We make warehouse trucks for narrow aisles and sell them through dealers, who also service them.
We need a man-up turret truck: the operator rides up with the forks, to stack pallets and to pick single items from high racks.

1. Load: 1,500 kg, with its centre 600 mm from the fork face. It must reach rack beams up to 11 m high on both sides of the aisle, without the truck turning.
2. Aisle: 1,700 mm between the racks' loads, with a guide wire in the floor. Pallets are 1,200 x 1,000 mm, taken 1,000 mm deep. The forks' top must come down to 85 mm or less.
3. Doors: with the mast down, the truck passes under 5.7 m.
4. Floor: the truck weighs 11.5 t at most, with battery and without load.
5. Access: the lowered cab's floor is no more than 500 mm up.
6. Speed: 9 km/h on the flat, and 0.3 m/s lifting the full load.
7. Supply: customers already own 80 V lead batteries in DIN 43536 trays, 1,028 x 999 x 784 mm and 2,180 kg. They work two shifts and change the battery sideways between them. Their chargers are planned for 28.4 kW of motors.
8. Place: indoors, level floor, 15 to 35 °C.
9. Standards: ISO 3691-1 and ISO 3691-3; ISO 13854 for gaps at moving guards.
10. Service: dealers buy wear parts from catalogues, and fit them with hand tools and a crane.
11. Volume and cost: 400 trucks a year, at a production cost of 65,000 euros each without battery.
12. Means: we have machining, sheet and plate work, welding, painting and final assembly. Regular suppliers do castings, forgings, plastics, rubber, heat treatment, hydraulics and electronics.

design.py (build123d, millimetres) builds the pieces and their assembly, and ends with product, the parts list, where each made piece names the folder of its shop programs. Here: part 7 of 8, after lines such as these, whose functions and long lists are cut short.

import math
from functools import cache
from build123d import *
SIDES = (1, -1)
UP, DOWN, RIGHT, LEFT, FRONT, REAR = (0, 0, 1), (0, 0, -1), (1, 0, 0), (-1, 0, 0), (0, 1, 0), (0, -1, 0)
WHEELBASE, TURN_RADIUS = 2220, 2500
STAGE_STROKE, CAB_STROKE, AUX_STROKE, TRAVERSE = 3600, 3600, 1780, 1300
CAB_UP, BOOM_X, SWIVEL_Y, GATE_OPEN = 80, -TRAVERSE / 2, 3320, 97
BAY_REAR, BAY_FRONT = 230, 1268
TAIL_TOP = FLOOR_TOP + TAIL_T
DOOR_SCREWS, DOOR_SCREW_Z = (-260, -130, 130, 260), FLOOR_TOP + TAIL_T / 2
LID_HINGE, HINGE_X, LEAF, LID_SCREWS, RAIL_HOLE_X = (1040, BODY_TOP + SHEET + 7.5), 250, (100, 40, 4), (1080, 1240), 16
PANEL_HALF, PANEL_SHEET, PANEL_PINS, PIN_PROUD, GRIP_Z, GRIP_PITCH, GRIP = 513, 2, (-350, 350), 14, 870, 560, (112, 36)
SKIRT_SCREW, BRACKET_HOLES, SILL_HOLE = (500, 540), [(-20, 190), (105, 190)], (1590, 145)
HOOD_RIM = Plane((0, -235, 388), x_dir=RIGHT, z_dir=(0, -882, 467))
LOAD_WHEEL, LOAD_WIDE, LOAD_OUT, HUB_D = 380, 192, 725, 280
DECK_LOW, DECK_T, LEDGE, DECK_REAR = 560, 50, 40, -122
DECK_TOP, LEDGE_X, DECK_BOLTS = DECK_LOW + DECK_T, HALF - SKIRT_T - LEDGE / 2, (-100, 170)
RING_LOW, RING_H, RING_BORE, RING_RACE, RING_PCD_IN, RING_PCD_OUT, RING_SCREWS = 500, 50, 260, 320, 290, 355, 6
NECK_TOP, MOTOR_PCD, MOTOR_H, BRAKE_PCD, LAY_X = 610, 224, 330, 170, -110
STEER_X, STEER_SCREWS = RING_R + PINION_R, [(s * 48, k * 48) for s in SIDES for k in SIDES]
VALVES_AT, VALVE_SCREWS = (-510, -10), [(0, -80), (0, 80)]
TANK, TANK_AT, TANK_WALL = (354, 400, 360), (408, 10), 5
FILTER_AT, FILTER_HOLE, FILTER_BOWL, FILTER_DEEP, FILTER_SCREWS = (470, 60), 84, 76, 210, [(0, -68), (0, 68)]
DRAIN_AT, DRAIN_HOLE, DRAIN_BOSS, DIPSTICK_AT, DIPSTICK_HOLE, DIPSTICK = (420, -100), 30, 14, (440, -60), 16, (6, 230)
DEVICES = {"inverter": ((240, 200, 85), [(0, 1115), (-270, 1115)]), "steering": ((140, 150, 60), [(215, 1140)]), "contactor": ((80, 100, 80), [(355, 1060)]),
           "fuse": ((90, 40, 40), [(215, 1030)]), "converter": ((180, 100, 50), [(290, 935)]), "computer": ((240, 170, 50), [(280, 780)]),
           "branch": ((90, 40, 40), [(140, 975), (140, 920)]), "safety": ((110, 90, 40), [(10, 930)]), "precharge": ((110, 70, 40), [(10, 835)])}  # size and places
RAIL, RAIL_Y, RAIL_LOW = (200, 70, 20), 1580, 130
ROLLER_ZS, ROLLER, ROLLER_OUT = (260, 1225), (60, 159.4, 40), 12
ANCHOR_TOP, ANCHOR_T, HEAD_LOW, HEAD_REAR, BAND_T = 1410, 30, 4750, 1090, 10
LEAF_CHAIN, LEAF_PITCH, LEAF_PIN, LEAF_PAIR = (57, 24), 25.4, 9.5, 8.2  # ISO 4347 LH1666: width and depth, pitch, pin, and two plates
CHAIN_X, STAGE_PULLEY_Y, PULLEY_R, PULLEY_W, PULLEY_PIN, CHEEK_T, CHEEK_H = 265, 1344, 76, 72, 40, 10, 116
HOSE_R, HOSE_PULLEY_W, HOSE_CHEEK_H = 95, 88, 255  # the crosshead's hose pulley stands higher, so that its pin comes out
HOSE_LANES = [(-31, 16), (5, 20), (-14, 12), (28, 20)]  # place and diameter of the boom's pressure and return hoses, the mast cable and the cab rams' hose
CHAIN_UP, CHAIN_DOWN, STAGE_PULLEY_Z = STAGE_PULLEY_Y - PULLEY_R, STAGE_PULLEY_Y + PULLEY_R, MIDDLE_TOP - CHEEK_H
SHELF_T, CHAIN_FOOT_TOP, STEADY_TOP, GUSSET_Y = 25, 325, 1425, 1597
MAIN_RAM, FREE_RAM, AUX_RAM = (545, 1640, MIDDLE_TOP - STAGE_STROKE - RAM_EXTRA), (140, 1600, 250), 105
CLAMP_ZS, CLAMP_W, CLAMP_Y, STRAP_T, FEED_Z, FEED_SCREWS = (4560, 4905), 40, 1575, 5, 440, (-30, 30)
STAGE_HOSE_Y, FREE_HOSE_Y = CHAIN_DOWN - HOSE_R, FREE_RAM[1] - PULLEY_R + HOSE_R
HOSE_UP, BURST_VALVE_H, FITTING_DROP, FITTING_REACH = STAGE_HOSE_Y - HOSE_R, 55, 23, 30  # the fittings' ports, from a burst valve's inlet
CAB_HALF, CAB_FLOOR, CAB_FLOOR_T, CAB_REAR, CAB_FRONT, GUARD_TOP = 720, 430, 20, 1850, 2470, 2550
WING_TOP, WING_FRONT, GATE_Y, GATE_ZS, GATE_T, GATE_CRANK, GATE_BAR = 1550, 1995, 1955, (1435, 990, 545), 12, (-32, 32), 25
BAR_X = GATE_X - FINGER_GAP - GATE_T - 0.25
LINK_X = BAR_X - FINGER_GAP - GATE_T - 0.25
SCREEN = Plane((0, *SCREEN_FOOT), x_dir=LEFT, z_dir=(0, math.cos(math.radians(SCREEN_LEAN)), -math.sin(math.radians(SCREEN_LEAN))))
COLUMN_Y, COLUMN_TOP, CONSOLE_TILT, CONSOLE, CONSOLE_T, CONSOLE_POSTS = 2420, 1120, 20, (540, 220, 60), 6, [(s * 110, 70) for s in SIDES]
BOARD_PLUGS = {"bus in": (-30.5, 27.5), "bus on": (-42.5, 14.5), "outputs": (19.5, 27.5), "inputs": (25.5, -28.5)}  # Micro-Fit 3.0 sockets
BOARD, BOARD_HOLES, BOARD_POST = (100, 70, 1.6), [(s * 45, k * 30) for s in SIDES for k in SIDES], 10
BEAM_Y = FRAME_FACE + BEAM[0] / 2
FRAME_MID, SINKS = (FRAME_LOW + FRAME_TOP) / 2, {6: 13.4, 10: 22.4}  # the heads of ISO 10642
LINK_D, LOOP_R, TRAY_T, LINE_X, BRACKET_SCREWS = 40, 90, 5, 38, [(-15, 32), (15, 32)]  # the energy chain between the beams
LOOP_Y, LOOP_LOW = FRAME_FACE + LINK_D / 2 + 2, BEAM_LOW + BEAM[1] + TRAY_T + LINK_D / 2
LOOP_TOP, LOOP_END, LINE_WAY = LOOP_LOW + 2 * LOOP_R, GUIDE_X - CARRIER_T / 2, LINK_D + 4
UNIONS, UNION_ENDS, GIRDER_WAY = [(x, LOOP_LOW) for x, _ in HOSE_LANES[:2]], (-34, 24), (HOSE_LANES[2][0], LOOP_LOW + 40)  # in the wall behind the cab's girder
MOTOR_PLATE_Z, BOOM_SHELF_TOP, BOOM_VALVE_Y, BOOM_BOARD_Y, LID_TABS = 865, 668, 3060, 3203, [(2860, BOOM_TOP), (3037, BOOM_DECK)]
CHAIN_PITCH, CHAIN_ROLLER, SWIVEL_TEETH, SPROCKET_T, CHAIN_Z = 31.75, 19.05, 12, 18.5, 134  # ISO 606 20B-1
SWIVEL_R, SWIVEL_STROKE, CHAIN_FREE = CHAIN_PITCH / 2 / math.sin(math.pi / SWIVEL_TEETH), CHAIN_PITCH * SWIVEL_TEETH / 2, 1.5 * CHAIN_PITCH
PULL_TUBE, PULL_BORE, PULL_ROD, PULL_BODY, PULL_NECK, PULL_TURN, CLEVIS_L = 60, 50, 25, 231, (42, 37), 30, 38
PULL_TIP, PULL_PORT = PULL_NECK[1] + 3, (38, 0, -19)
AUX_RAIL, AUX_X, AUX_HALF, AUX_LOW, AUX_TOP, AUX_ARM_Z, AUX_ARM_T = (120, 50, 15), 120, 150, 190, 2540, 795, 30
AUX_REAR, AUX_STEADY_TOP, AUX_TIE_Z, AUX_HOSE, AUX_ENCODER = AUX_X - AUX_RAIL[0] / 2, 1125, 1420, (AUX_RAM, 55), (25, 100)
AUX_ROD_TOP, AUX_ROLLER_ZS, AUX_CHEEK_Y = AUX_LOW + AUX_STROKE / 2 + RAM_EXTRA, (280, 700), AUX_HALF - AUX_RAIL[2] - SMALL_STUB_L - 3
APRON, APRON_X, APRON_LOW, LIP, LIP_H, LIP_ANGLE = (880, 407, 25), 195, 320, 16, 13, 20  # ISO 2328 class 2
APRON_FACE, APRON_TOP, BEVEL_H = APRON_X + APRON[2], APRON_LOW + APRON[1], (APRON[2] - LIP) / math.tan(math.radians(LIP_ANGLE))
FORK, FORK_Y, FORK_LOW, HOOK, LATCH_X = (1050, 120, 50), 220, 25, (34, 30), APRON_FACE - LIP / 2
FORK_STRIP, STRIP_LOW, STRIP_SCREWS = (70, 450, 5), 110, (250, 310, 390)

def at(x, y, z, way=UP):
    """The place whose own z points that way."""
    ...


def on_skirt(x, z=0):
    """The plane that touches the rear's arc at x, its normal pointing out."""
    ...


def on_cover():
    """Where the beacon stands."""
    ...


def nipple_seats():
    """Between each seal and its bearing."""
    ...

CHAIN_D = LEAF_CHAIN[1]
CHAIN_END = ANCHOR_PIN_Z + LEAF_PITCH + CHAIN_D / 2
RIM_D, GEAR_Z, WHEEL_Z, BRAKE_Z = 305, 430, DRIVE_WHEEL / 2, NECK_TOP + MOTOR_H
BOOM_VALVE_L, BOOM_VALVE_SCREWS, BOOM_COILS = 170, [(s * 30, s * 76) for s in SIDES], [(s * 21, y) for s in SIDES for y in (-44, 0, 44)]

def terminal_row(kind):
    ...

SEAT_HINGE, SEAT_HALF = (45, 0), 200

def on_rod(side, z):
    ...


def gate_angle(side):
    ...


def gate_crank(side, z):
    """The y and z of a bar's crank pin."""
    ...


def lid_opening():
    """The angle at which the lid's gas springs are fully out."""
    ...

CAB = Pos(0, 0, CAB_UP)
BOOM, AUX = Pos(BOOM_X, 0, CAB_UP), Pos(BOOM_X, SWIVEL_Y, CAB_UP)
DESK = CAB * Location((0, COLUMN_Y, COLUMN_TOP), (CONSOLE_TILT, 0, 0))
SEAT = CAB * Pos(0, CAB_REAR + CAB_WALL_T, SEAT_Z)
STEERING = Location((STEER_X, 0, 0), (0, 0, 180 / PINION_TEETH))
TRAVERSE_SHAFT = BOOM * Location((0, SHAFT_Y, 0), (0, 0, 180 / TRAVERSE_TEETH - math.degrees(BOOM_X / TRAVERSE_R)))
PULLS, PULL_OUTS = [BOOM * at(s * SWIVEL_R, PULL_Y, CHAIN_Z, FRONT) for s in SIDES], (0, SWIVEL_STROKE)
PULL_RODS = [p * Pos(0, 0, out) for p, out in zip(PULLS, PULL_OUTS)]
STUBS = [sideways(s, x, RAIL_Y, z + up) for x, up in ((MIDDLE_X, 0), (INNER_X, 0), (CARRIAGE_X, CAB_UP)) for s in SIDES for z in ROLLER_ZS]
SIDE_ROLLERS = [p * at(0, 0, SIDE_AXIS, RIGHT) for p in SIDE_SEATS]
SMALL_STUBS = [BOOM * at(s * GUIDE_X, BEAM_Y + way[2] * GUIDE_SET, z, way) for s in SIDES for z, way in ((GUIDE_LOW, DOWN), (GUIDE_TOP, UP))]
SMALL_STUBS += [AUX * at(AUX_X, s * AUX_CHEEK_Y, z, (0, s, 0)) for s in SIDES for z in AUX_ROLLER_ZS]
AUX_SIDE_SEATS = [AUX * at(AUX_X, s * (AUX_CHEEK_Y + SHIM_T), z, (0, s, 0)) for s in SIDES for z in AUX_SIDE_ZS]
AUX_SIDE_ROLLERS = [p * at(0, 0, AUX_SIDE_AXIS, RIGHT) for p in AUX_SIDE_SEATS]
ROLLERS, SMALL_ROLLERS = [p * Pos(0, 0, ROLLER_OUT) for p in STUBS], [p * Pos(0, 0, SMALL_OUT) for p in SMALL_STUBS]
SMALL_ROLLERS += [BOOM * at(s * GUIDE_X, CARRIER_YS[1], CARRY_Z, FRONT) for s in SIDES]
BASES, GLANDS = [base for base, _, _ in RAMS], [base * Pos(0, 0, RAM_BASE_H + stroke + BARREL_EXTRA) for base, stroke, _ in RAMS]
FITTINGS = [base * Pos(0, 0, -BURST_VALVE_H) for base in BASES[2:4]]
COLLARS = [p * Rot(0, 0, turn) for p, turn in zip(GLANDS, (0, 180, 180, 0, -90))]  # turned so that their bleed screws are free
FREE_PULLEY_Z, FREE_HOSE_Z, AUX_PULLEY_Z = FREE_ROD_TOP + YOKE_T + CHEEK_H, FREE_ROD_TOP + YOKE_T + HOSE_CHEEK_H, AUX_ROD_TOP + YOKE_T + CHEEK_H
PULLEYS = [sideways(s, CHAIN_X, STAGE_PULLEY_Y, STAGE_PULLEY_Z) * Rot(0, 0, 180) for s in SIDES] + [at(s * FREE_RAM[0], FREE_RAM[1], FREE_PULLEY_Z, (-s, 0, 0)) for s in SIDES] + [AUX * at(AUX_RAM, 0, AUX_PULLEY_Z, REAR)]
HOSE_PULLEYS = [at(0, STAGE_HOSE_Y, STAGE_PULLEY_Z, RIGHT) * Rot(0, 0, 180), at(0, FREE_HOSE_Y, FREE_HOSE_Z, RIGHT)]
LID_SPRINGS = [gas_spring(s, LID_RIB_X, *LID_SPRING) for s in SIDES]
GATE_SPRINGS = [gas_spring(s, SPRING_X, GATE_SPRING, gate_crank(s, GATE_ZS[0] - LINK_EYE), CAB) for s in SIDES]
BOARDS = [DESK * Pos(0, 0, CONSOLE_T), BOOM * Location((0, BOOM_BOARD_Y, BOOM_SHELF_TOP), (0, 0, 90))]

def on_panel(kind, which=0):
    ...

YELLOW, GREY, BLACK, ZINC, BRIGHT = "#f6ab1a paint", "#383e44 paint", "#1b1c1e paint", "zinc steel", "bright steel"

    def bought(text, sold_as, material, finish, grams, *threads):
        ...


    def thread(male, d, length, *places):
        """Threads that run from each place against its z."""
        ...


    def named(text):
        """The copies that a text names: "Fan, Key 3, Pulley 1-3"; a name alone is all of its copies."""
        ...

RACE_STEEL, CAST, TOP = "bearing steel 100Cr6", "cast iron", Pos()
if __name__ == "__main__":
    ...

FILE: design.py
    bought("2 Fork", "forged fork arm ISO 2330, 120 x 50 x 1050, 1,250 kg at 600, ISO 2328 class 2 hooks, drop 295, tapped by its maker for latch and strip", "alloy steel 42CrMo4", BLACK, 74000,
           thread(False, 20, HOOK[1], at(LATCH_X, APRON_TOP + HOOK[1], FORK[1] / 2, FRONT)), thread(False, 6, 14, *[at(APRON_FACE + FORK[2], STRIP_LOW + up, FORK[1] / 2, RIGHT) for up in STRIP_SCREWS]))
    bought("2 Fork latch", "fork latch: spring plunger M20 for a 16 mm notch", "steel", ZINC, 170, thread(True, 20, HOOK[1] - 2, TOP))

    # ---- What moves as one ----

    def numbered(*names):
        """For some numbers, the text that names those copies of each of these pieces."""
        return lambda numbers: "".join(f", {name} {numbers}" for name in names)

    def roller_mounts(first):
        return f"Side roller screw {2 * first - 1}-{2 * first + 6}" + numbered("Roller circlip", "Roller shim", "Side roller bracket")(f"{first}-{first + 3}")

    keepers, anchors = numbered("Chain keeper", "Keeper screw", "Keeper nut"), numbered("Chain anchor", "Leaf chain", "Anchor nut", "Anchor jam nut")
    ram_head = numbered("Ram base", "Burst valve", "Ram collar", "Bleed screw", "Ram gland", "Gland O-ring", "Back-up ring", "Guide ring", "Rod seal", "Wiper")
    bodies = {name: named(text) for name, text in {
        "chassis": "Bay floor",
        "steering head": "Ring gear, Ring gear screw, Steering cam, Cam screw, Gear case, Drive stator, Motor screw, Motor brake, Brake screw",
        "drive wheel": "Wheel shaft, Drive wheel centre, Drive tyre, Wheel bolt",
        "layshaft": "Layshaft",
        "drive rotor": "Drive rotor, Input pinion, Brake rotor, Key 1-2",
        "steering pinion": "Steering shaft, Pinion, Pinion circlip, Key 3",
        "right wheel": "Wheel hub 1, Load tyre 1, Wheel bearing cup 1-2, Hub seal 1, Wheel brake disc 1, Brake pin 1-3, Hub cap 1, Hub cap screw 1-3",
        "left wheel": "Wheel hub 2, Load tyre 2, Wheel bearing cup 3-4, Hub seal 2, Wheel brake disc 2, Brake pin 4-6, Hub cap 2, Hub cap screw 4-6",
        "middle stage": "Middle rail, Middle foot web, Middle web, Middle top web, Middle tie plate, Middle liner, Cap band, Mast cap, Roller stub 1-4, Mast roller ring 1-4, Pulley cheek 1-6, Pulley ring 1-2, Pulley pin 1-2, Pulley shim 1-2, Pulley circlip 1-2, "
                        "Hose pulley ring 1, Hose pin 1, Pulley shim 6, Pulley circlip 6, Mast ram rod, Ram piston 1-2, Piston screw 1-2, Ram rod bolt 1-2, " + roller_mounts(1) + keepers("1-2"),
        "inner stage": "Inner rail, Inner foot web, Inner web, Inner top web, Inner head, Inner beam, Inner beam end, Chain foot, Free ram seat, Free ram steady, Ram rib, Height encoder 3, Encoder nut 3, Roller stub 5-8, Mast roller ring 5-8, "
                       "Slack chain switch 3-4, Slack switch screw 5-8, Cab barrel, Ram screw 5-8, Ram tee, Ram elbow, " + roller_mounts(5) + anchors("3-6") + ram_head("3-4"),
        "crosshead": "Crosshead, Pulley cheek 7-10, Pulley ring 3-4, Pulley pin 3-4, Pulley shim 3-4, Pulley circlip 3-4, Hose cheek, Hose pulley ring 2, Hose pin 2, Pulley shim 7, Pulley circlip 7, Cab ram rod, Ram piston 3-4, Piston screw 3-4, Ram rod bolt 3-4" + keepers("3-4"),
        "cab": "Cab floor, Cab cheek, Cab knee, Cab belly, Cab diaphragm, Cab tie, Cab anchor bar, Cab back, Cab window, Cab post, Guard beam, Guard arm, Guard bow, Guard roof, Cab lamp, Cab lamp screw, Mirror, Right wing, Left wing, Wing screw, Gate pivot, Gate stop, "
               "Front post, Front rail, Front screen, Screen screw, Floor mat, Pedal, Pedal screw, Seat back, Seat screw, Console column, Console plate, Console post, Console shell, Console screw, Steering knob, Drive lever, "
               "Stop button, Key switch, Display, Control nut, Board post 1-4, Module board 1, Board screw 1-4, Roller stub 9-12, Mast roller ring 9-12, Load lever, Gate pivot nut, Spring lug 3-4, Spring screw 5, Spring screw 7, "
               "Gate post, Gate spacer, Gate switch, Gate switch screw, Hose union, Union nut, Girder grommet, Post grommet, Column grommet, Large washer 9-16, Frame back, Frame beam, Frame end, Frame end screw, Buffer, Rack, Rack screw, "
               "Track strip, End block, Chain tray, Chain bracket 1, Chain bracket screw 1-2, " + roller_mounts(9) + anchors("7-8"),
        "battery lid": "Battery lid, Lid rib, Hinge flap, Spring screw 2, Spring screw 4",
        "seat": "Seat",
        "boom": "Boom side, Boom back, Boom rib, Boom shield, Roller carrier, Bearing block, Boom floor, Motor plate, Boom shelf, Lid tab, Boom nose, Boom lid, Boom lid screw, Lid grommet, "
                "Small stub 1-4, Small roller ring 1-4, Small roller ring 9-10, Carrier pin, Carrier set screw, Bush, Orbital motor, "
                "Orbital motor screw, Boom valves, Boom valve screw, Board post 5-8, Module board 2, Board screw 5-8, Swivel bearing cup, Swivel bracket, Swivel gusset, Swivel ram, Swivel ram nut, "
                "Small roller circlip 1-4, Pinion guard, Guard screw, Boom side screw, Boom grommet, Shelf grommet, Swivel seal, Grease nipple, Chain bracket 2, Chain bracket screw 3-4",
        "pinion shaft": "Pinion shaft, Traverse pinion, Shaft circlip, Pinion key, Coupling key, Coupling, Orbital shaft",
        "right swivel rod": "Swivel rod 1, Swivel chain 1",
        "left swivel rod": "Swivel rod 2, Swivel chain 2",
        "aux mast": "Aux rail, Aux foot, Aux arm, Aux steady, Aux tie, Aux cap, Aux cap screw, Swivel pin, Swivel bolt, Thick washer 3, Swivel bearing cone, Big sprocket, Height encoder 2, Encoder nut 2, "
                    "Swivel spacer, Swivel shim, Slack chain switch 5, Slack switch screw 9-10, Aux barrel, Aux ram screw" + anchors("9") + ram_head("5"),
        "aux yoke": "Aux yoke, Pulley cheek 11-12, Pulley ring 5, Pulley pin 5, Pulley shim 5, Pulley circlip 5, Aux ram rod, Ram piston 5, Piston screw 5, Ram rod bolt 5" + keepers("5"),
        "fork carriage": "Apron, Carriage cheek, Carriage lug, Small stub 5-8, Small roller ring 5-8, Small roller circlip 5-8, Carriage shim, Carriage roller bracket, Carriage roller screw, "
                         "Fork, Fork latch, Fork stop screw, Fork strip, Fork strip screw" + anchors("10")}.items()}

    def joint(name, kind, on, moves, place, travel=None, **words):
        """A joint along or about the z of that place."""
        return {"name": name, "type": kind, "on": on, "moves": moves, "at": list(place.position), "axis": list(Plane(place).z_dir), **({"range": travel} if travel else {}), **words}

    joints = [
        joint("steer", "hinge", "chassis", "steering head", Pos(0, 0, RING_LOW + RING_H / 2), [-90, 90]),
        joint("drive", "hinge", "steering head", "drive wheel", at(0, 0, WHEEL_Z, LEFT)),
        joint("layshaft", "hinge", "steering head", "layshaft", Pos(LAY_X, 0, GEAR_Z)),
        joint("drive rotor", "hinge", "steering head", "drive rotor", Pos(0, 0, NECK_TOP)),
        joint("steering pinion", "hinge", "chassis", "steering pinion", Pos(STEER_X, 0, DECK_TOP)),
        *[joint(name, "hinge", "chassis", name, at(s * (LOAD_OUT - LOAD_WIDE / 2), WHEELBASE, LOAD_WHEEL / 2, LEFT)) for s, name in zip(SIDES, ("right wheel", "left wheel"))],
        joint("mast lift", "slide", "chassis", "middle stage", Pos(0, RAIL_Y, ROLLER_ZS[0]), [0, STAGE_STROKE]),
        joint("inner stage", "slide", "middle stage", "inner stage", Pos(0, RAIL_Y, ROLLER_ZS[0]), [0, STAGE_STROKE]),
        joint("cab lift", "slide", "inner stage", "cab", Pos(0, RAIL_Y, ROLLER_ZS[0]), [-CAB_UP, CAB_STROKE - CAB_UP]),
        joint("cab rams", "slide", "inner stage", "crosshead", GLANDS[2], [-CAB_UP / 2, (CAB_STROKE - CAB_UP) / 2]),
        joint("seat", "hinge", "cab", "seat", SEAT * at(0, *SEAT_HINGE, RIGHT), [0, 90], holds_by=named("Seat, Seat back")),
        joint("battery lid", "hinge", "chassis", "battery lid", at(0, *LID_HINGE, LEFT), [0, lid_opening()], holds_by=named("Lid spring rod 1, Lid spring tube 1")),
        joint("traverse", "slide", "cab", "boom", BOOM * at(0, BEAM_Y, FRAME_MID, RIGHT), [0, TRAVERSE]),
        joint("pinion shaft", "hinge", "boom", "pinion shaft", TRAVERSE_SHAFT * Pos(0, 0, FRAME_MID)),
        joint("swivel", "hinge", "boom", "aux mast", AUX * Pos(0, 0, FRAME_MID), [0, 180]),
        *[joint(name, "slide", "boom", name, place, [-out, SWIVEL_STROKE - out]) for name, place, out in zip(("right swivel rod", "left swivel rod"), PULLS, PULL_OUTS)],
        joint("aux lift", "slide", "aux mast", "fork carriage", AUX * Pos(AUX_X, 0, AUX_ROLLER_ZS[0]), [0, AUX_STROKE]),
        joint("aux ram", "slide", "aux mast", "aux yoke", GLANDS[4], [0, AUX_STROKE / 2])]
    STAGES = ["middle stage"] * 4 + ["inner stage"] * 4 + ["cab"] * 4
    for name, places, carriers in (("Mast roller", ROLLERS, STAGES), ("Side roller", SIDE_ROLLERS, STAGES), ("Small roller", SMALL_ROLLERS, ["boom"] * 4 + ["fork carriage"] * 4 + ["boom"] * 2),
                                   ("Carriage side roller", AUX_SIDE_ROLLERS, ["fork carriage"] * 4), ("Pulley", PULLEYS, ["middle stage"] * 2 + ["crosshead"] * 2 + ["aux yoke"]), ("Hose pulley", HOSE_PULLEYS, ["middle stage", "crosshead"])):
        for copy, place, carrier in zip(named(name), places, carriers):
            bodies[copy.lower()] = [copy]
            joints.append(joint(copy.lower(), "hinge", carrier, copy.lower(), place))
    # Each gate is three bars and the link that makes them rise together
    loops, stops = [], []
    for k, (s, side) in enumerate(zip(SIDES, ("right", "left"))):
        bars, turn = [f"{side} gate", f"{side} knee bar", f"{side} toe bar"], gate_angle(s)
        for bar, copy, n, z in zip(bars, named(f"Gate rail {k + 1}, Gate bar {2 * k + 1}-{2 * k + 2}"), range(3 * k + 1, 3 * k + 4), GATE_ZS):
            bodies[bar] = [copy, *named(f"Link spacer {n}, Link pivot {n}")]
            joints.append(joint(bar, "hinge", "cab", bar, CAB * at(s * (BAR_X + GATE_T / 2), GATE_Y, z, RIGHT), *([[-turn, GATE_OPEN - turn]] if bar == bars[0] else []), **({"holds_by": "hand"} if bar == bars[0] else {})))
        cranks = [CAB * at(s * (LINK_X + GATE_T / 2), *gate_crank(s, z), RIGHT) for z in GATE_ZS]
        bodies[f"{side} link"] = [f"Gate link-{k + 1}", f"Spring spacer-{k + 1}", f"Spring screw-{2 * k + 6}"]
        joints.append(joint(f"{side} link", "hinge", bars[0], f"{side} link", cranks[0]))
        loops += [{"between": [f"{side} link", bar], "at": list(crank.position), "axis": RIGHT} for bar, crank in zip(bars[1:], cranks[1:])]
        stops += [{"joint": bars[0], "at": end - turn, "between": [f"Gate rail-{k + 1}", f"Gate stop-{2 * k + n}"]} for n, end in ((1, 0), (2, GATE_OPEN))]

    # Gas springs carry the lid and the gates: each holds them open, and lets them lie shut
    for which, springs, fixed, moved_bodies in (("Lid", LID_SPRINGS, "chassis", ["battery lid"] * 2), ("Gate", GATE_SPRINGS, "cab", ["right link", "left link"])):
        for tube, rod, (foot, head, *_), body in zip(named(f"{which} spring tube"), named(f"{which} spring rod"), springs, moved_bodies):
            bodies.update({tube.lower(): [tube], rod.lower(): [rod]})
            joints += [joint(tube.lower(), "hinge", fixed, tube.lower(), foot), joint(rod.lower(), "slide", tube.lower(), rod.lower(), foot * at(0, 0, 0, RIGHT))]
            loops.append({"between": [rod.lower(), body], "at": list(head.position), "axis": RIGHT})

    def joined(kind, *rows):
        """Each row is "these: those"; those are shared out evenly among these."""
        pairs = [[named(text) for text in row.split(": ")] for row in rows]
        return [[these[k * len(these) // len(those)], that, kind] for these, those in pairs for k, that in enumerate(those)]

    joins = joined(
        "weld", "Bay floor: Side plate, Rear bulkhead, Front bulkhead", "Rear bulkhead: Side plate, Tail floor, Right skirt, Left skirt, Deck ledge, Hood tab, Fan shelf, Lid rail, Chassis lug", "Front bulkhead: Side plate, Lid rail", "Rear bulkhead, Front bulkhead: Battery guide",
        "Tail floor: Right skirt, Left skirt", "Right skirt, Left skirt: Side plate", "Right skirt, Left skirt: Deck ledge", "Right skirt, Left skirt: Lamp plate", "Right skirt, Left skirt: Cover tab",
        "Axle floor: Side plate, Axle web, Axle rib, Wheel arm, Axle front", *[f"Axle top: {name}" for name in ("Side plate", "Axle rib", "Wheel arm")], "Axle front: Axle top", "Axle web: Side plate, Wheel arm, Axle top", "Side plate: Axle rib", "Wheel arm: Stub axle",
        "Lid rail, Right wing, Left wing: Spring lug", "Battery lid: Lid rib, Hinge flap", "Lid strip: Hinge leaf",
        "Mast foot: Outer rail", *[f"Outer rail {k}: Tie plate, Tie band, Tie liner, Anchor plate, Anchor band, Head band, Head floor, Head flange" for k in (1, 2)], "Tie band: Tie plate", "Tie liner: Tie plate",
        "Anchor band: Anchor plate, Mast boss", *[f"Mast post {k}: Anchor plate, Tie plate, Head floor, Mast lug {k}" for k in (1, 2)], "Head band: Head floor, Head flange, Clamp block", "Outer rail: Clamp block", "Outer rail: Ram seat", "Outer rail: Gusset", "Ram seat: Gusset",
        "Rod tube: Rod plug", "Rod tube: Rod fork", "Mast barrel, Cab barrel, Aux barrel: Ram base", "Mast barrel, Cab barrel, Aux barrel: Ram collar",
        *[f"Middle rail {k}: Middle foot web, Middle web, Middle top web, Middle tie plate, Middle liner, Cap band, Mast cap" for k in (1, 2)], "Middle liner: Middle tie plate", "Middle foot web: Middle tie plate 1-5",
        "Middle web 1: Middle tie plate 6-7, Middle foot web, Middle web 2", "Middle web 2: Middle tie plate 8-9, Middle top web", "Middle top web: Middle tie plate 10-12, Cap band",
        "Inner foot web: Inner beam 1-2", "Inner web 1: Inner beam 2-3, Inner foot web, Inner web 2", "Inner web 2: Inner beam 3-4", "Inner top web: Inner beam 4-5, Inner web 2, Inner head", "Inner head: Inner beam 5", "Inner beam: Inner beam end",
        "Mast cap: Cap band, Pulley cheek 1-6", "Middle rail, Inner rail, Cab cheek: Roller stub",
        *[f"Inner rail {k}: Inner foot web, Inner web, Inner top web, Inner head" for k in (1, 2)], "Inner foot web: Chain foot, Free ram seat", "Inner web 1: Free ram steady, Ram rib", *[f"{plate}: Ram rib" for plate in ("Inner foot web", "Free ram seat", "Free ram steady")],
        "Crosshead: Pulley cheek 7-10, Hose cheek", "Right wing, Left wing: Gate post", "Frame back: Cab floor, Cab cheek, Cab belly, Front post, Chain tray",
        *[f"Cab cheek {k}: Cab belly, Cab diaphragm, Cab tie" for k in (1, 2)], "Cab diaphragm: Cab floor, Cab belly", "Cab back: Cab tie",
        "Frame beam: Track strip 1-4", "Frame beam 1: Track strip 5, Chain tray, End block 1, End block 3", "Frame beam 2: End block 2, End block 4",
        "Cab floor: Cab cheek, Cab knee, Cab anchor bar, Cab back, Cab post, Right wing, Left wing, Front post, Console column", "Cab back: Cab cheek, Cab knee", "Cab anchor bar: Cab cheek", "Cab post: Right wing, Left wing",
        "Cab post: Guard arm", "Guard beam: Cab post", "Guard roof: Cab post, Guard beam, Guard arm, Guard bow", "Front rail: Front post", "Console column: Console plate", "Frame back: Frame beam",
        *[f"Boom side {k}: Boom back, Boom shield, Bearing block, Boom floor, Motor plate, Boom shelf, Lid tab, Boom nose" for k in (1, 2)], "Boom back: Roller carrier, Boom rib, Bearing block", "Boom side: Boom rib", "Roller carrier: Small stub 1-4",
        "Boom floor: Bearing block 1, Boom nose", "Boom shelf: Bearing block 2, Boom nose", "Swivel bracket: Boom floor, Boom side, Swivel gusset", "Boom floor: Swivel gusset", "Aux foot: Big sprocket", "Tank: Drain boss",
        *[f"Aux rail {k}: Aux foot, Aux arm, Aux steady, Aux tie" for k in (1, 2)], "Aux yoke: Pulley cheek 11-12", "Apron: Carriage cheek, Carriage lug", "Carriage lug: Carriage cheek", "Carriage cheek: Small stub 5-8")
    joins += joined("press", "Wheel hub: Brake pin", "Side plate: Panel pin", "Lid rail: Panel top pin", "Front post 1, Gate post 1, Front post 2, Gate post 2: Gate stop", "Wheel hub: Load tyre", "Wheel hub: Wheel bearing cup", "Wheel hub: Hub seal",
                    "Roller stub: Mast roller ring", "Small stub: Small roller ring 1-8", "Ram gland: Wiper", "Stub axle: Wheel bearing cone", "Bearing block: Bush", "Boom nose: Swivel bearing cup, Swivel seal")
    # The pulleys' pins, the carrying rollers' pins, the swivel's cones and the keys are slip fits, held by circlips, set screws, the swivel's bolt and hubs
    joins += joined("glue", "Cab back: Cab window", "Cab floor: Floor mat") + joined("snap", "Ram gland: Rod seal", "Battery panel: Panel grip")
    joins += joined("rests", "Battery: Roller track", "Battery panel: Side plate", "Battery panel: Lid rail")

    # ---- Order of assembly ----

    def put(text, *moves, far=2500):
        """A step for each item of the text: one way to come from, or several moves from its place outward."""
        way = {"path": [list(m) for m in moves]} if len(moves) > 1 else {"from": list(moves[0]), "travel": far}
        return [{"put": [item] if item[0] == "@" else sum([named(part) for part in item.split(" + ")], []), **way} for item in text.split(", ")]

    def one_by_one(text, *moves, far=2500):
        return [{**step, "put": [copy]} for step in put(text, *moves, far=far) for copy in step["put"]]

    def pairs(text, *moves, far=2500):
        """The right copies come that way, the left ones as in a mirror."""
        steps = []
        for right, left in zip(put(text, *moves, far=far), put(text, *[(-x, y, z) for x, y, z in moves], far=far)):
            half = len(right["put"]) // 2
            steps += [{**right, "put": right["put"][:half]}, {**left, "put": left["put"][half:]}]
        return steps

    def group(name, *steps):
        return [{"group": name, "steps": sum(steps, [])}]

    def axis_of(place, way=1):
        return tuple(Plane(place).z_dir * way)

    def wheel_steps(k):
        out, back = (SIDES[k - 1], 0, 0), (-SIDES[k - 1], 0, 0)
        screws = f"{3 * k - 2}-{3 * k}"
        return (group(f"wheel {k}", put(f"Wheel hub {k}, Load tyre {k}", out), put(f"Wheel bearing cup {2 * k - 1} + Wheel bearing cone {2 * k - 1}, Hub seal {k}, Brake pin {screws}", back))
                + put(f"Wheel brake magnet {k} + Wheel brake disc {k}, Wheel brake screw {screws}, @wheel {k}, Wheel bearing cup {2 * k} + Wheel bearing cone {2 * k}, Axle nut {k}, Hub cap {k}, Hub cap screw {screws}", out))

    def ram_steps(k):
        tube, rod = (named(text)[k - 1].replace("-", " ") for text in ("Mast barrel, Cab barrel, Aux barrel", "Mast ram rod, Cab ram rod, Aux ram rod"))
        return group(f"ram {k}", put(f"{tube}, Ram collar {k}", UP), put(f"Ram base {k}, Burst valve {k}", DOWN), put(f"Bleed screw {k}", tuple(Plane(COLLARS[k - 1]).x_dir)),
                     group(f"rod {k}", put(f"{rod}, Ram piston {k}, Piston screw {k}", DOWN)), put(f"@rod {k}", UP, far=4000),
                     group(f"gland {k}", put(f"Ram gland {k}, Rod seal {k}, Wiper {k}", UP), put(f"Back-up ring {k}, Gland O-ring {k}", DOWN), [{"put": [f"Guide ring-{k}"], "in_place": "wound"}]), put(f"@gland {k}", UP))

    def stub_steps(name, places, first, last):
        return [step for k in range(first, last + 1) for step in put(f"{name} {k}", axis_of(places[k - 1]))]

    def roller_steps(name, places, first, last):
        clip = "Roller circlip" if places is STUBS else "Small roller circlip"
        return [step for k in range(first, last + 1) for step in put(f"{name} ring {k} + {name} {k}, {clip} {k}", axis_of(places[k - 1]))]

    def mast_roller_steps(first):
        sides = [put(f"Roller shim {k}, Side roller bracket {k} + Side roller {k}, Side roller screw {2 * k - 1}-{2 * k}", axis_of(STUBS[k - 1])) for k in range(first, first + 4)]
        return sum(sides, roller_steps("Mast roller", STUBS, first, first + 3))

    def anchor_steps(first, last, *moves, far=2500):
        return [step for k in range(first, last + 1) for step in group(f"anchor {k}", put(f"Chain anchor {k} + Leaf chain {k}, Anchor jam nut {k}", DOWN)) + put(f"@anchor {k}", *moves, far=far)]

    def pulley_steps(k, way_in, *way_out):
        """Pulleys 1 to 5 carry chains, 6 and 7 hoses. Pin and circlip are brought from way_out to their axis."""
        wheel, pin, n = ("Pulley", "Pulley pin", k) if k <= len(PULLEYS) else ("Hose pulley", "Hose pin", k - len(PULLEYS))
        place = (PULLEYS + HOSE_PULLEYS)[k - 1]
        steps = put(f"{wheel} ring {n} + {wheel} {n}", way_in) + put(f"{pin} {n}", axis_of(place, -102 if wheel == "Pulley" else -118), *way_out) + put(f"Pulley shim {k}, Pulley circlip {k}", axis_of(place, 20), *way_out)
        return steps + (put(f"Chain keeper {k}", way_in) + put(f"Keeper screw {k}", axis_of(place, -111), *way_out) + put(f"Keeper nut {k}", axis_of(place, 18), *way_out) if wheel == "Pulley" else [])

    # Each weldment is welded and painted whole before anything is fitted to it
    HIGH, DESK_UP, DESK_DOWN, ASIDE, ALOFT = 5500, axis_of(DESK), axis_of(DESK, -1), (1500, 0, 0), (0, 0, 3000)
    KEY_SIDE = tuple(Plane(TRAVERSE_SHAFT).x_dir)
    order = sum([
        put("Bay floor, Front bulkhead", UP), pairs("Side plate", RIGHT), put("Rear bulkhead, Tail floor", REAR), put("Right skirt", (1, -1, 0)), put("Left skirt", (-1, -1, 0)),
        put("Battery guide, Deck ledge, Lamp plate, Cover tab, Fan shelf, Hood tab, Lid rail, Spring lug 1-2, Chassis lug", UP), put("Axle floor", DOWN), put("Axle web, Axle rib, Wheel arm, Axle front, Axle top", UP), pairs("Stub axle", RIGHT), put("Panel pin, Panel top pin", UP),
        wheel_steps(1), wheel_steps(2), *[group(f"foot {k}", put(f"Foot {k}, Foot nut {k}", UP)) + put(f"@foot {k}", DOWN) for k in (1, 2)], put("Floor grommet, Wire antenna, Transponder reader, Antenna screw", DOWN),
        put("Edge guard 1", (0, 60, 0), ALOFT), put("Edge guard 2", (0, -60, 0), ALOFT), put("Web grommet", (0, -380, 0), ALOFT),
        put("Ballast, Roller track", (0, 0, 220), ASIDE), put("Ballast bolt, Track screw", (0, 0, 240), ASIDE), put("Scanner, Scanner screw", UP),
        group("tank", put("Tank, Tank seal, Dipstick seal", UP), put("Drain boss", DOWN)), put("@tank", (0, 0, DRAIN_BOSS + 2), (-TANK_AT[0], 0, 0), (0, -900, 0)), put("Drain plug", DOWN),
        put("Tank strap", (0, 0, 300), (0, -900, 0)), put("Strap screw 1", UP), put("Strap screw 2", (0, -100, 0), (0, 0, 1500)),
        group("drive", put("Gear case + Input pinion + Layshaft + Wheel shaft", UP), put("Drive wheel centre + Drive tyre, Wheel bolt", RIGHT), put("Slewing ring + Ring gear, Ring gear screw, Steering cam, Cam screw, Drive deck, Slewing ring screw", UP),
              group("motor", put("Drive stator + Drive rotor, Key 1-2", RIGHT)), put("@motor, Motor screw, Motor brake + Brake rotor, Brake screw", UP),
              group("steering motor", put("Steering motor + Steering shaft, Key 3", tuple(Plane(STEERING).x_dir))), put("@steering motor, Steering motor screw", UP), put("Pinion, Pinion circlip", DOWN),
              put("Angle sensor 1-3, Sensor nut 1-3, Lift valves, Valve screw", UP)),
        put("@drive", (0, 0, 140), (0, -900, 0)), put("Deck bolt", (0, 0, 200), (0, -900, 0)),
        group("panel", put("Inverter panel, Inverter, Steering inverter, Contactor, Main fuse, Steering fuse, Converter fuse, Converter, Computer, Safety relay, Pre-charge unit, Horn, Device screw", REAR)), put("@panel", (0, -55, 0), (0, 0, 1000)), put("Panel screw", REAR),
        put("Pump unit", (0, 0, 172), (0, -900, 0)), put("Pump screw", UP), put("Oil filter", (0, 0, 285), (-60, 0, 0), (0, -900, 0)), put("Filter screw", (0, 0, 120), (0, -900, 0)), put("Dipstick", UP),
        put("Fan, Fan screw", UP), put("Battery plug, Plug screw", (0, 200, 0), (0, 0, 1000)), *[put(f"Rear lamp {k} + Lamp lens {k}", REAR) for k in (1, 2)], put("Lamp screw", (0, 17, 0), (0, 0, 1000)),
        put("Rear door", REAR), *[put(f"Door screw {k}", tuple(on_skirt(x).z_dir)) for k, x in enumerate(DOOR_SCREWS, 1)], put("Skirt screw", tuple(on_skirt(*SKIRT_SCREW).z_dir)),
        *[ram_steps(k) for k in range(1, 6)],
        group("cab", put("Cab floor, Cab back, Cab knee, Cab post", UP), put("Cab diaphragm, Cab belly", DOWN), put("Cab anchor bar, Cab tie, Cab cheek", REAR),
              put("Right wing", (1, -1, 0)), put("Left wing", (-1, -1, 0)), put("Gate post, Spring lug 3-4, Console column, Console plate, Front post, Front rail", UP),
              put("Frame back, Frame beam, Chain tray, End block, Track strip 5", FRONT), put("Track strip 1-4", RIGHT), put("Guard beam, Guard arm, Guard bow, Guard roof", UP), stub_steps("Roller stub", STUBS, 9, 12),
              put("Seat back + Seat", (0, 0, 700), (0, 1500, 0)), put("Seat screw, Cab window", REAR), put("Floor mat", RIGHT), put("Pedal, Pedal screw", (0, 0, 60), (0, -200, 0), ASIDE),
              put("Post grommet", (0, 200, 0), ASIDE), put("Column grommet", (0, -100, 0), ASIDE), put("Console post, Board post 1-4, Module board 1, Board screw 1-4", axis_of(DESK, 500), ASIDE),
              group("console", put("Console shell, Steering knob, Drive lever, Stop button, Key switch, Display, Load lever", DESK_UP), put("Control nut", DESK_DOWN)), put("@console, Large washer 9-10, Console screw", axis_of(DESK, 500), ASIDE),
              put("Cab lamp", (0, 0, -100), (0, 900, 0)), put("Cab lamp screw", UP), put("Hose union, Girder grommet", REAR), put("Union nut", (0, 150, 0), (0, 0, -500)),
              pairs("Gate spacer, Gate stop, Gate switch, Gate switch screw, Gate bar, Gate rail, Gate pivot", (-50, 0, 0), ALOFT), pairs("Link spacer, Gate link, Link pivot, Spring spacer", (-40, 0, 0), ALOFT), pairs("Gate pivot nut, Wing screw", RIGHT),
              *[put(f"Gate spring tube {k} + Gate spring rod {k}, Spring screw {2 * k + 3}-{2 * k + 4}", (-40 * s, 0, 0), ALOFT) for k, s in enumerate(SIDES, 1)], put("Chain bracket 1, Chain bracket screw 1-2", (0, 30, 0), (0, 0, 100), (0, 1500, 0)),
              pairs("Mirror", RIGHT), put("Front screen, Large washer 11-16, Screen screw", tuple(SCREEN.z_dir)), mast_roller_steps(9), anchor_steps(7, 8, UP), put("Anchor nut 7-8", DOWN)),
        group("inner stage", put("Inner rail", UP), one_by_one("Inner foot web, Inner web, Inner top web, Inner head, Inner beam, Inner beam end, Chain foot", REAR), put("Free ram seat, Free ram steady, Ram rib", FRONT), stub_steps("Roller stub", STUBS, 5, 8),
              mast_roller_steps(5), anchor_steps(3, 6, UP, far=HIGH), put("Height encoder 3, Slack chain switch 3-4, Slack switch screw 5-8", UP, far=HIGH),
              put("Anchor nut 3-4", DOWN), put("Anchor nut 5-6, Encoder nut 3", (0, 0, -100), (0, 900, 0)), put("@ram 3, @ram 4", UP, far=HIGH), put("Ram screw 5-8, Ram tee, Ram elbow", DOWN),
              group("crosshead", put("Crosshead, Pulley cheek 7-10, Hose cheek", UP)), put("@crosshead, Ram rod bolt 3-4", UP, far=HIGH), *[pulley_steps(k, FRONT, ALOFT) for k in (3, 4, 7)], put("@cab", DOWN, far=3000)),
        group("middle stage", put("Middle rail", UP), one_by_one("Middle liner, Middle tie plate, Middle foot web, Middle web, Middle top web, Cap band", REAR), group("mast cap", put("Mast cap, Pulley cheek 1-6", DOWN)), put("@mast cap", UP), stub_steps("Roller stub", STUBS, 1, 4),
              mast_roller_steps(1), *[pulley_steps(k, FRONT, (0, 900, 0)) for k in (6, 1, 2)], put("@inner stage", DOWN, far=HIGH)),
        group("mast", put("Mast foot, Outer rail", UP, far=HIGH), put("Anchor band, Anchor plate", REAR), one_by_one("Tie liner, Tie plate, Tie band, Head floor, Head band, Head flange, Mast post, Mast lug", REAR),
              pairs("Mast boss, Ram seat, Gusset, Clamp block, Feed block, Feed block screw", RIGHT), anchor_steps(1, 2, (0, 0, 100), (0, -900, 0)),
              put("Height encoder 1, Slack chain switch 1-2, Slack switch screw 1-4", (0, 0, 240), (0, -900, 0)), put("Anchor nut 1-2, Encoder nut 1", DOWN),
              put("@ram 1, @ram 2", UP, far=HIGH), pairs("Ram screw 1-4", (0, 0, -60), (900, 0, 0)), put("Ram strap", FRONT), pairs("Ram strap screw 1-4", RIGHT), put("Ram strap screw 5-8", FRONT), put("@middle stage, Ram rod bolt 1-2", UP, far=HIGH)),
        group("lid", put("Lid strip, Hinge leaf 1 + Hinge flap 1, Hinge leaf 2 + Hinge flap 2", UP), put("Battery lid, Lid rib", DOWN)), put("@lid, Lid screw", UP),
        *[put(f"Lid spring tube {k} + Lid spring rod {k}, Spring screw {2 * k - 1}-{2 * k}", (-100 * s, 0, 0), (0, 0, -300), ASIDE) for k, s in enumerate(SIDES, 1)],
        put("@mast", UP, far=HIGH), pairs("Mast foot bolt", (0, 0, 1400), (900, 0, 0)), pairs("Mast shim", (0, 0, 130), (900, 0, 0)), pairs("Thick washer 1-2, Mast bolt", RIGHT),
        *[group(f"tie rod {k}", put(f"Rod tube {k}, Rod fork {k}", axis_of(on_rod(1, 0))), put(f"Rod plug {k}, Rod nut {k}, Rod adjuster {k}", axis_of(on_rod(1, 0), -1))) + put(f"@tie rod {k}", REAR) for k in (1, 2)],
        pairs("Rod bolt, Rod fork bolt", RIGHT), pairs("Rod bolt nut", (-40, 0, 0), (0, -1500, 0)),
        put("Battery", RIGHT), pairs("Battery stop, Stop screw", (0, 0, 100), (900, 0, 0)),
        *[group(f"panel {k}", put(f"Battery panel {k}, Panel grip {2 * k - 1}-{2 * k}", (s, 0, 0))) + put(f"@panel {k}", (0, 0, PIN_PROUD + 2), (900 * s, 0, 0)) for k, s in enumerate(SIDES, 1)],
        group("boom", put("Boom side 1", UP), put("Bearing block, Boom rib, Boom floor, Motor plate, Boom shelf, Lid tab, Boom side 2", LEFT), put("Boom nose", FRONT), put("Boom shield", REAR), put("Swivel bracket, Swivel gusset", DOWN),
              group("boom back", put("Boom back, Roller carrier", REAR), stub_steps("Small stub", SMALL_STUBS, 1, 4)), put("@boom back", REAR),
              *[put(f"Small roller ring {k} + Small roller {k}, Small roller circlip {k}", axis_of(SMALL_STUBS[k - 1], 40), (0, -500, 0)) for k in range(1, 5)],
              *[put(f"Small roller ring {k} + Small roller {k}", (s, 0, 0)) for k, s in zip((9, 10), SIDES)], put("Carrier pin", REAR), pairs("Carrier set screw", RIGHT), put("Chain bracket 2, Chain bracket screw 3-4", REAR),
              put("Boom grommet, Bush 1", DOWN), put("Bush 2", UP), put("Traverse pinion 2", REAR),
              group("shaft", put("Pinion shaft, Pinion key 1 + Pinion key 3 + Coupling key 1", KEY_SIDE), put("Pinion key 2 + Pinion key 4", tuple(-Vector(KEY_SIDE)))), put("@shaft, Traverse pinion 1, Shaft circlip 1", DOWN),
              put("Shaft circlip 2, Coupling", UP), pairs("Pinion guard, Guard screw, Boom side screw", RIGHT),
              group("traverse motor", put("Orbital motor + Orbital shaft, Coupling key 2", KEY_SIDE)), put("@traverse motor, Orbital motor screw", UP),
              *[put(f"Swivel ram {k} + Swivel rod {k}", (s, 0, 0)) for k, s in enumerate(SIDES, 1)], put("Swivel ram nut, Swivel chain", FRONT),
              put("Boom valves", (0, -135, 0), (0, 0, 200), (0, 1500, 0)), put("Shelf grommet", (0, 0, 200), (0, 1500, 0)),
              put("Boom valve screw, Board post 5-8, Module board 2, Board screw 5-8, Boom lid, Boom lid screw", UP), put("Lid grommet", FRONT),
              put("Swivel bearing cup 1 + Swivel bearing cone 1, Swivel seal 1", DOWN), put("Swivel bearing cup 2 + Swivel bearing cone 2, Swivel seal 2, Swivel spacer", UP), put("Grease nipple", axis_of(nipple_seats()[0]))),
        put("@boom", LEFT), put("Rack 1, Rack screw 1-9", DOWN), put("Rack 2", (0, -12, 0), (1800, 0, 0)), put("Rack screw 10-18", (0, 0, 88), (0, 1500, 0)),
        *[group(f"frame end {k}", put(f"Frame end {k}, Buffer {2 * k - 1}-{2 * k}", (-s, 0, 0))) + put(f"@frame end {k}", (s, 0, 0)) for k, s in enumerate(SIDES, 1)], pairs("Frame end screw", RIGHT),
        group("aux mast", put("Aux foot, Aux rail", UP), put("Aux arm, Aux steady, Aux tie", LEFT), put("Big sprocket", DOWN), anchor_steps(9, 9, (0, 0, 100), (-900, 0, 0)),
              put("Height encoder 2, Slack chain switch 5", (0, 0, 50), (-900, 0, 0)), put("Slack switch screw 9-10", (0, 0, 160), (-900, 0, 0)), put("Anchor nut 9, Encoder nut 2", (0, 0, -100), (-900, 0, 0)),
              group("carriage", put("Apron, Carriage cheek", LEFT), put("Carriage lug", DOWN), stub_steps("Small stub", SMALL_STUBS, 5, 8), roller_steps("Small roller", SMALL_STUBS, 5, 8),
                    *[put(f"Carriage shim {k}, Carriage roller bracket {k} + Carriage side roller {k}, Carriage roller screw {2 * k - 1}-{2 * k}", axis_of(seat)) for k, seat in enumerate(AUX_SIDE_SEATS, 1)],
                    put("Anchor jam nut 10", LEFT), put("Chain anchor 10 + Leaf chain 10", (0, 0, 72), (-900, 0, 0)), put("Anchor nut 10", DOWN)),
              group("aux ram", put("@ram 5", UP), group("aux yoke", put("Aux yoke, Pulley cheek 11-12", UP)), put("@aux yoke, Ram rod bolt 5", UP), pulley_steps(5, RIGHT, ALOFT)),
              put("@carriage, @aux ram", UP), put("Aux ram screw", DOWN), put("Aux cap, Aux cap screw", UP)),
        put("@aux mast", RIGHT), put("Swivel pin", DOWN), put("Swivel shim, Thick washer 3, Swivel bolt", (0, 0, 60), (-900, 0, 0)),
        put("Fork 1", FRONT), put("Fork 2", (0, -350, 0), ASIDE), put("Fork latch, Fork stop screw", UP), put("Fork strip, Fork strip screw", RIGHT),
        put("Hood", tuple(HOOD_RIM.z_dir)), put("Large washer 1-2, Hood screw", UP), group("cover", put("Right cover, Beacon", axis_of(on_cover())), put("Beacon nut", axis_of(on_cover(), -1))), put("@cover", RIGHT), put("Left cover", LEFT),
        pairs("Large washer 3-8, Cover screw", RIGHT)], [])

    # ---- Chains, hoses and cables ----

    def cable(d, finish, *runs):
        """Each run is a body and its corners, which are rounded with 3.5 d or with a corner's fourth number."""
        corners = [(body, Vector(tuple(c)[:3]), (*c, 3.5 * d)[3]) for body, *points in runs for c in points]
        legs, points = [b[1] - a[1] for a, b in zip(corners, corners[1:])], []
        for k, (body, spot, radius) in enumerate(corners):
            before, after = legs[max(k - 1, 0)], legs[min(k, len(legs) - 1)]
            reach = min(radius * math.tan(math.radians(before.get_angle(after)) / 2), before.length / (1 + (k > 1)), after.length / (1 + (k < len(legs) - 1)))
            for way, step in ((before.normalized(), -reach), (after.normalized(), reach)):
                if not points or (spot + way * step - Vector(points[-1][1])).length > 0.5:
                    points.append([body, list(spot + way * step), list(way)])
        return {"d": d, "finish": finish, "through": points}

    def moved(place, *points):
        return [(*(place * Pos(*p[:3])).position, *p[3:]) for p in points]

    def over(x, y, z, radius=PULLEY_R):
        """Up the rear of a pulley and down its front."""
        return [(x, y + k * radius, z + radius, radius) for k in (-1, 1)]

    def post(kind, k, which=0):
        """A device's terminal."""
        pitch, _, count = terminal_row(kind)
        return tuple((on_panel(kind, which) * Pos((k - (count - 1) / 2) * pitch, 0, DEVICES[kind][0][2])).position)

    def lead(d, finish, a, b, y=60):
        return cable(d, finish, ("chassis", a, (a[0], y, a[2]), (b[0], y, b[2]), b))

    def harness(*points, d=6, onward=()):
        """From the computer."""
        start = post("computer", 0)
        return cable(d, RUBBER, ("chassis", start, (start[0], 115, start[2]), *points), *onward)

    def forward(x, z):
        """Down through the deck, and along the battery bay."""
        return [(max(x, -535), 165, DECK_LOW), (x, 155, z), (x, BAY_FRONT + 45, z)]

    def up_the_mast(x):
        """From the front bulkhead over the stage's pulley to the foot of the inner stage."""
        return [("chassis", (x, BAY_FRONT + 45, 190), (x, BAY_FRONT + 45, 1285), (x, HOSE_UP, 1340), (x, HOSE_UP, ANCHOR_TOP + 60)), ("middle stage", *over(x, STAGE_HOSE_Y, STAGE_PULLEY_Z, HOSE_R)), ("inner stage", (x, STAGE_HOSE_Y + HOSE_R, 200))]

    def to_the_cab(x, z):
        """Over the crosshead's pulley, and to the girder under the floor."""
        return [*up_the_mast(x), ("inner stage", (x, FREE_HOSE_Y - HOSE_R, 200), (x, FREE_HOSE_Y - HOSE_R, STEADY_TOP + 40)), ("crosshead", *over(x, FREE_HOSE_Y, FREE_HOSE_Z, HOSE_R)),
                ("cab", *moved(CAB, (x, FREE_HOSE_Y + HOSE_R, z), (x, CAB_REAR - UNION_ENDS[1], z)))]

    def round_the_loop(up=0):
        """The energy chain's bend, so far inside its middle."""
        r = LOOP_R - up
        corners = [Vector(0, -r / math.cos(math.pi / 8)).rotate(Axis.Z, -22.5 - 45 * k) for k in range(4)]
        return moved(BOOM, *[(LOOP_END + c.X, LOOP_Y, LOOP_LOW + LOOP_R + c.Y, r) for c in corners])

    def to_the_boom(up, x, y):
        """Through the frame's back, along the energy chain, in through the right carrier, and up to that place in the shelf's hole."""
        return [("cab", *moved(CAB, (LINE_X, CAB_FRONT - 120, LOOP_LOW + up), (LINE_X, LOOP_Y, LOOP_LOW + up, 50), (-LOOP_R, LOOP_Y, LOOP_LOW + up))),
                ("boom", *round_the_loop(up), *moved(BOOM, (LINE_X, LOOP_Y, LOOP_TOP - up, 50), (LINE_X, 2760, LOOP_TOP - up), (x, y, LOOP_TOP - up)))]

    RUBBER, RED, ORANGE, OILY = "black rubber", "red plastic", "orange plastic", "#2a2521 paint"
    UPPER_PORTS, LOWER_PORTS, LINE_UPS = DECK_TOP + 70, DECK_TOP + 30, (4, -11, 15)
    (CABLE_LANE, CABLE_D), (FEED_LANE, FEED_D) = HOSE_LANES[2:]
    VALVE_FACE, LEFTWARD = VALVES_AT[1] + 95, [(130, 115, 780), (90, 160, 780), (-460, 160, 780)]
    BOOM_VALVE_FACE, COLUMN_FOOT = BOOM_VALVE_Y - BOOM_VALVE_L / 2, moved(CAB, (0, COLUMN_Y, 1000), (0, COLUMN_Y, CAB_FLOOR + 40), (0, 2378, CAB_FLOOR + 40))

    def socket(board, name, rise=12):
        """The way up out of one of a board's sockets."""
        return moved(BOARDS[board], *[(*BOARD_PLUGS[name], BOARD_POST + BOARD[2] + z) for z in (8, 8 + rise)])

    def under_desk(name):
        """From one of the console's sockets round the board's edge and down into the column."""
        x, y = BOARD_PLUGS[name]
        edge = math.copysign(BOARD[1] / 2 + 8, y)
        return [*socket(0, name, 8), *moved(BOARDS[0], (x, edge, BOARD_POST + 14), (x, edge, 5), (0, 0, 5), (0, 0, -20))]

    STRANDS = [s * (LEAF_CHAIN[0] - CHAIN_D) / 2 for s in SIDES]
    leaf_chains = [cable(CHAIN_D, OILY, ("chassis", (x, CHAIN_UP, ANCHOR_TOP + CHAIN_END)), ("middle stage", *over(x, STAGE_PULLEY_Y, STAGE_PULLEY_Z)), ("inner stage", (x, CHAIN_DOWN, CHAIN_FOOT_TOP + CHAIN_END)))
                   for x in [s * CHAIN_X + k for s in SIDES for k in STRANDS]]
    leaf_chains += [cable(CHAIN_D, OILY, ("inner stage", (x, FREE_RAM[1] - PULLEY_R, STEADY_TOP + CHAIN_END)), ("crosshead", *over(x, FREE_RAM[1], FREE_PULLEY_Z)), ("cab", (x, FREE_RAM[1] + PULLEY_R, CAB_FLOOR + CAB_UP + CHAIN_END)))
                    for x in [s * FREE_RAM[0] + k for s in SIDES for k in STRANDS]]
    leaf_chains += [cable(CHAIN_D, OILY, ("aux mast", *moved(AUX, (AUX_RAM - PULLEY_R, k, AUX_STEADY_TOP + CHAIN_END))), ("aux yoke", *moved(AUX * Rot(0, 0, -90), *over(-k, AUX_RAM, AUX_PULLEY_Z))),
                          ("fork carriage", *moved(AUX, (AUX_RAM + PULLEY_R, k, APRON_LOW + CHAIN_END)))) for k in STRANDS]
    swivel_chain = [cable(12, OILY, ("right swivel rod", *moved(PULL_RODS[0], (0, -k, PULL_TIP + CLEVIS_L + 12))), ("aux mast", *moved(AUX, (SWIVEL_R, -2, CHAIN_Z + k))),
                          ("boom", *moved(AUX, *[(s * SWIVEL_R, SWIVEL_R, CHAIN_Z + k, SWIVEL_R) for s in SIDES])),
                          ("left swivel rod", *moved(PULL_RODS[1], (0, -k, PULL_TIP + CLEVIS_L + 12)))) for k in (-15.5, 15.5)]
    energy_chain = cable(LINK_D, "black plastic", ("cab", *moved(CAB, (LOOP_END, LOOP_Y, LOOP_LOW), (-LOOP_R, LOOP_Y, LOOP_LOW))), ("boom", *round_the_loop(), *moved(BOOM, (LOOP_END, LOOP_Y, LOOP_TOP))))
    # Bores for 64 l/min: suction 25, pressure 16, return 19, each mast ram 12, and 12.7 in the thermoplastic hose over the mast, whose least radius is 75.
    # Bores for the boom's 18 l/min: pressure 9.5 and return 12.7 as far as the cab's girder, then 8 and 9.5, and 8 to the auxiliary ram. With oil at 20 C,
    #   lowering the empty forks at full speed costs 14 of their 22 bar, and lifting the full load takes 175 bar at the pump.
    hoses = [
        cable(36, RUBBER, ("chassis", (432, 60, 525), (320, 60, 525), (305, -150, 525), (130, -232, 525), (-130, -232, 525), (-300, -170, 525), (-300, -65, 525))),  # suction
        cable(36, RUBBER, ("chassis", *[(FILTER_AT[0] + 16, FILTER_AT[1], z) for z in (DECK_TOP - FILTER_DEEP, TAIL_TOP + 20)])),  # and its end, down in the tank
        cable(24, RUBBER, ("chassis", (-360, -5, 470), (-450, -5, 470), (-450, 165, 470), (-450, 165, DECK_TOP + 110), (-480, 120, DECK_TOP + 75), (-480, VALVE_FACE, DECK_TOP + 50))),  # pressure
        cable(28, RUBBER, ("chassis", (-482, VALVE_FACE, DECK_TOP + 22), (-478, 140, DECK_TOP + 50), (-300, 160, 675), (360, 160, 675), (437, 93, DECK_TOP + 35))),  # return
        cable(28, RUBBER, ("chassis", *[(FILTER_AT[0] - 20, FILTER_AT[1], z) for z in (DECK_TOP - FILTER_DEEP, 250)], (320, -130, TAIL_TOP + 30))),  # and its end, under the oil and far from the suction
        cable(FEED_D, RUBBER, ("chassis", (-492, VALVE_FACE, UPPER_PORTS), (-492, 165, UPPER_PORTS), *forward(-495, 145)[:2], (-495, 1400, 145), (-530, 1400, FEED_Z), (-530, MAIN_RAM[1] - 28, FEED_Z))),
        cable(FEED_D, RUBBER, ("chassis", (-514, VALVE_FACE, UPPER_PORTS), (-514, 165, UPPER_PORTS), *forward(-518, 145), (530, BAY_FRONT + 45, 145), (530, BAY_FRONT + 45, FEED_Z), (530, MAIN_RAM[1] - 28, FEED_Z))),
        *[cable(22, YELLOW, ("chassis", (s * (MAIN_RAM[0] - 4), MAIN_RAM[1] - 8, FEED_Z + 20), (s * MAIN_RAM[0], MAIN_RAM[1], MAIN_RAM[2] - BURST_VALVE_H))) for s in SIDES],
        cable(FEED_D, RUBBER, ("chassis", (-536, VALVE_FACE, UPPER_PORTS), (-536, 165, UPPER_PORTS), *forward(-542, 145)), *up_the_mast(FEED_LANE), ("inner stage", *moved(FITTINGS[0], (FEED_LANE - FREE_RAM[0], 0, -FITTING_DROP), (-FITTING_REACH, 0, -FITTING_DROP)))),
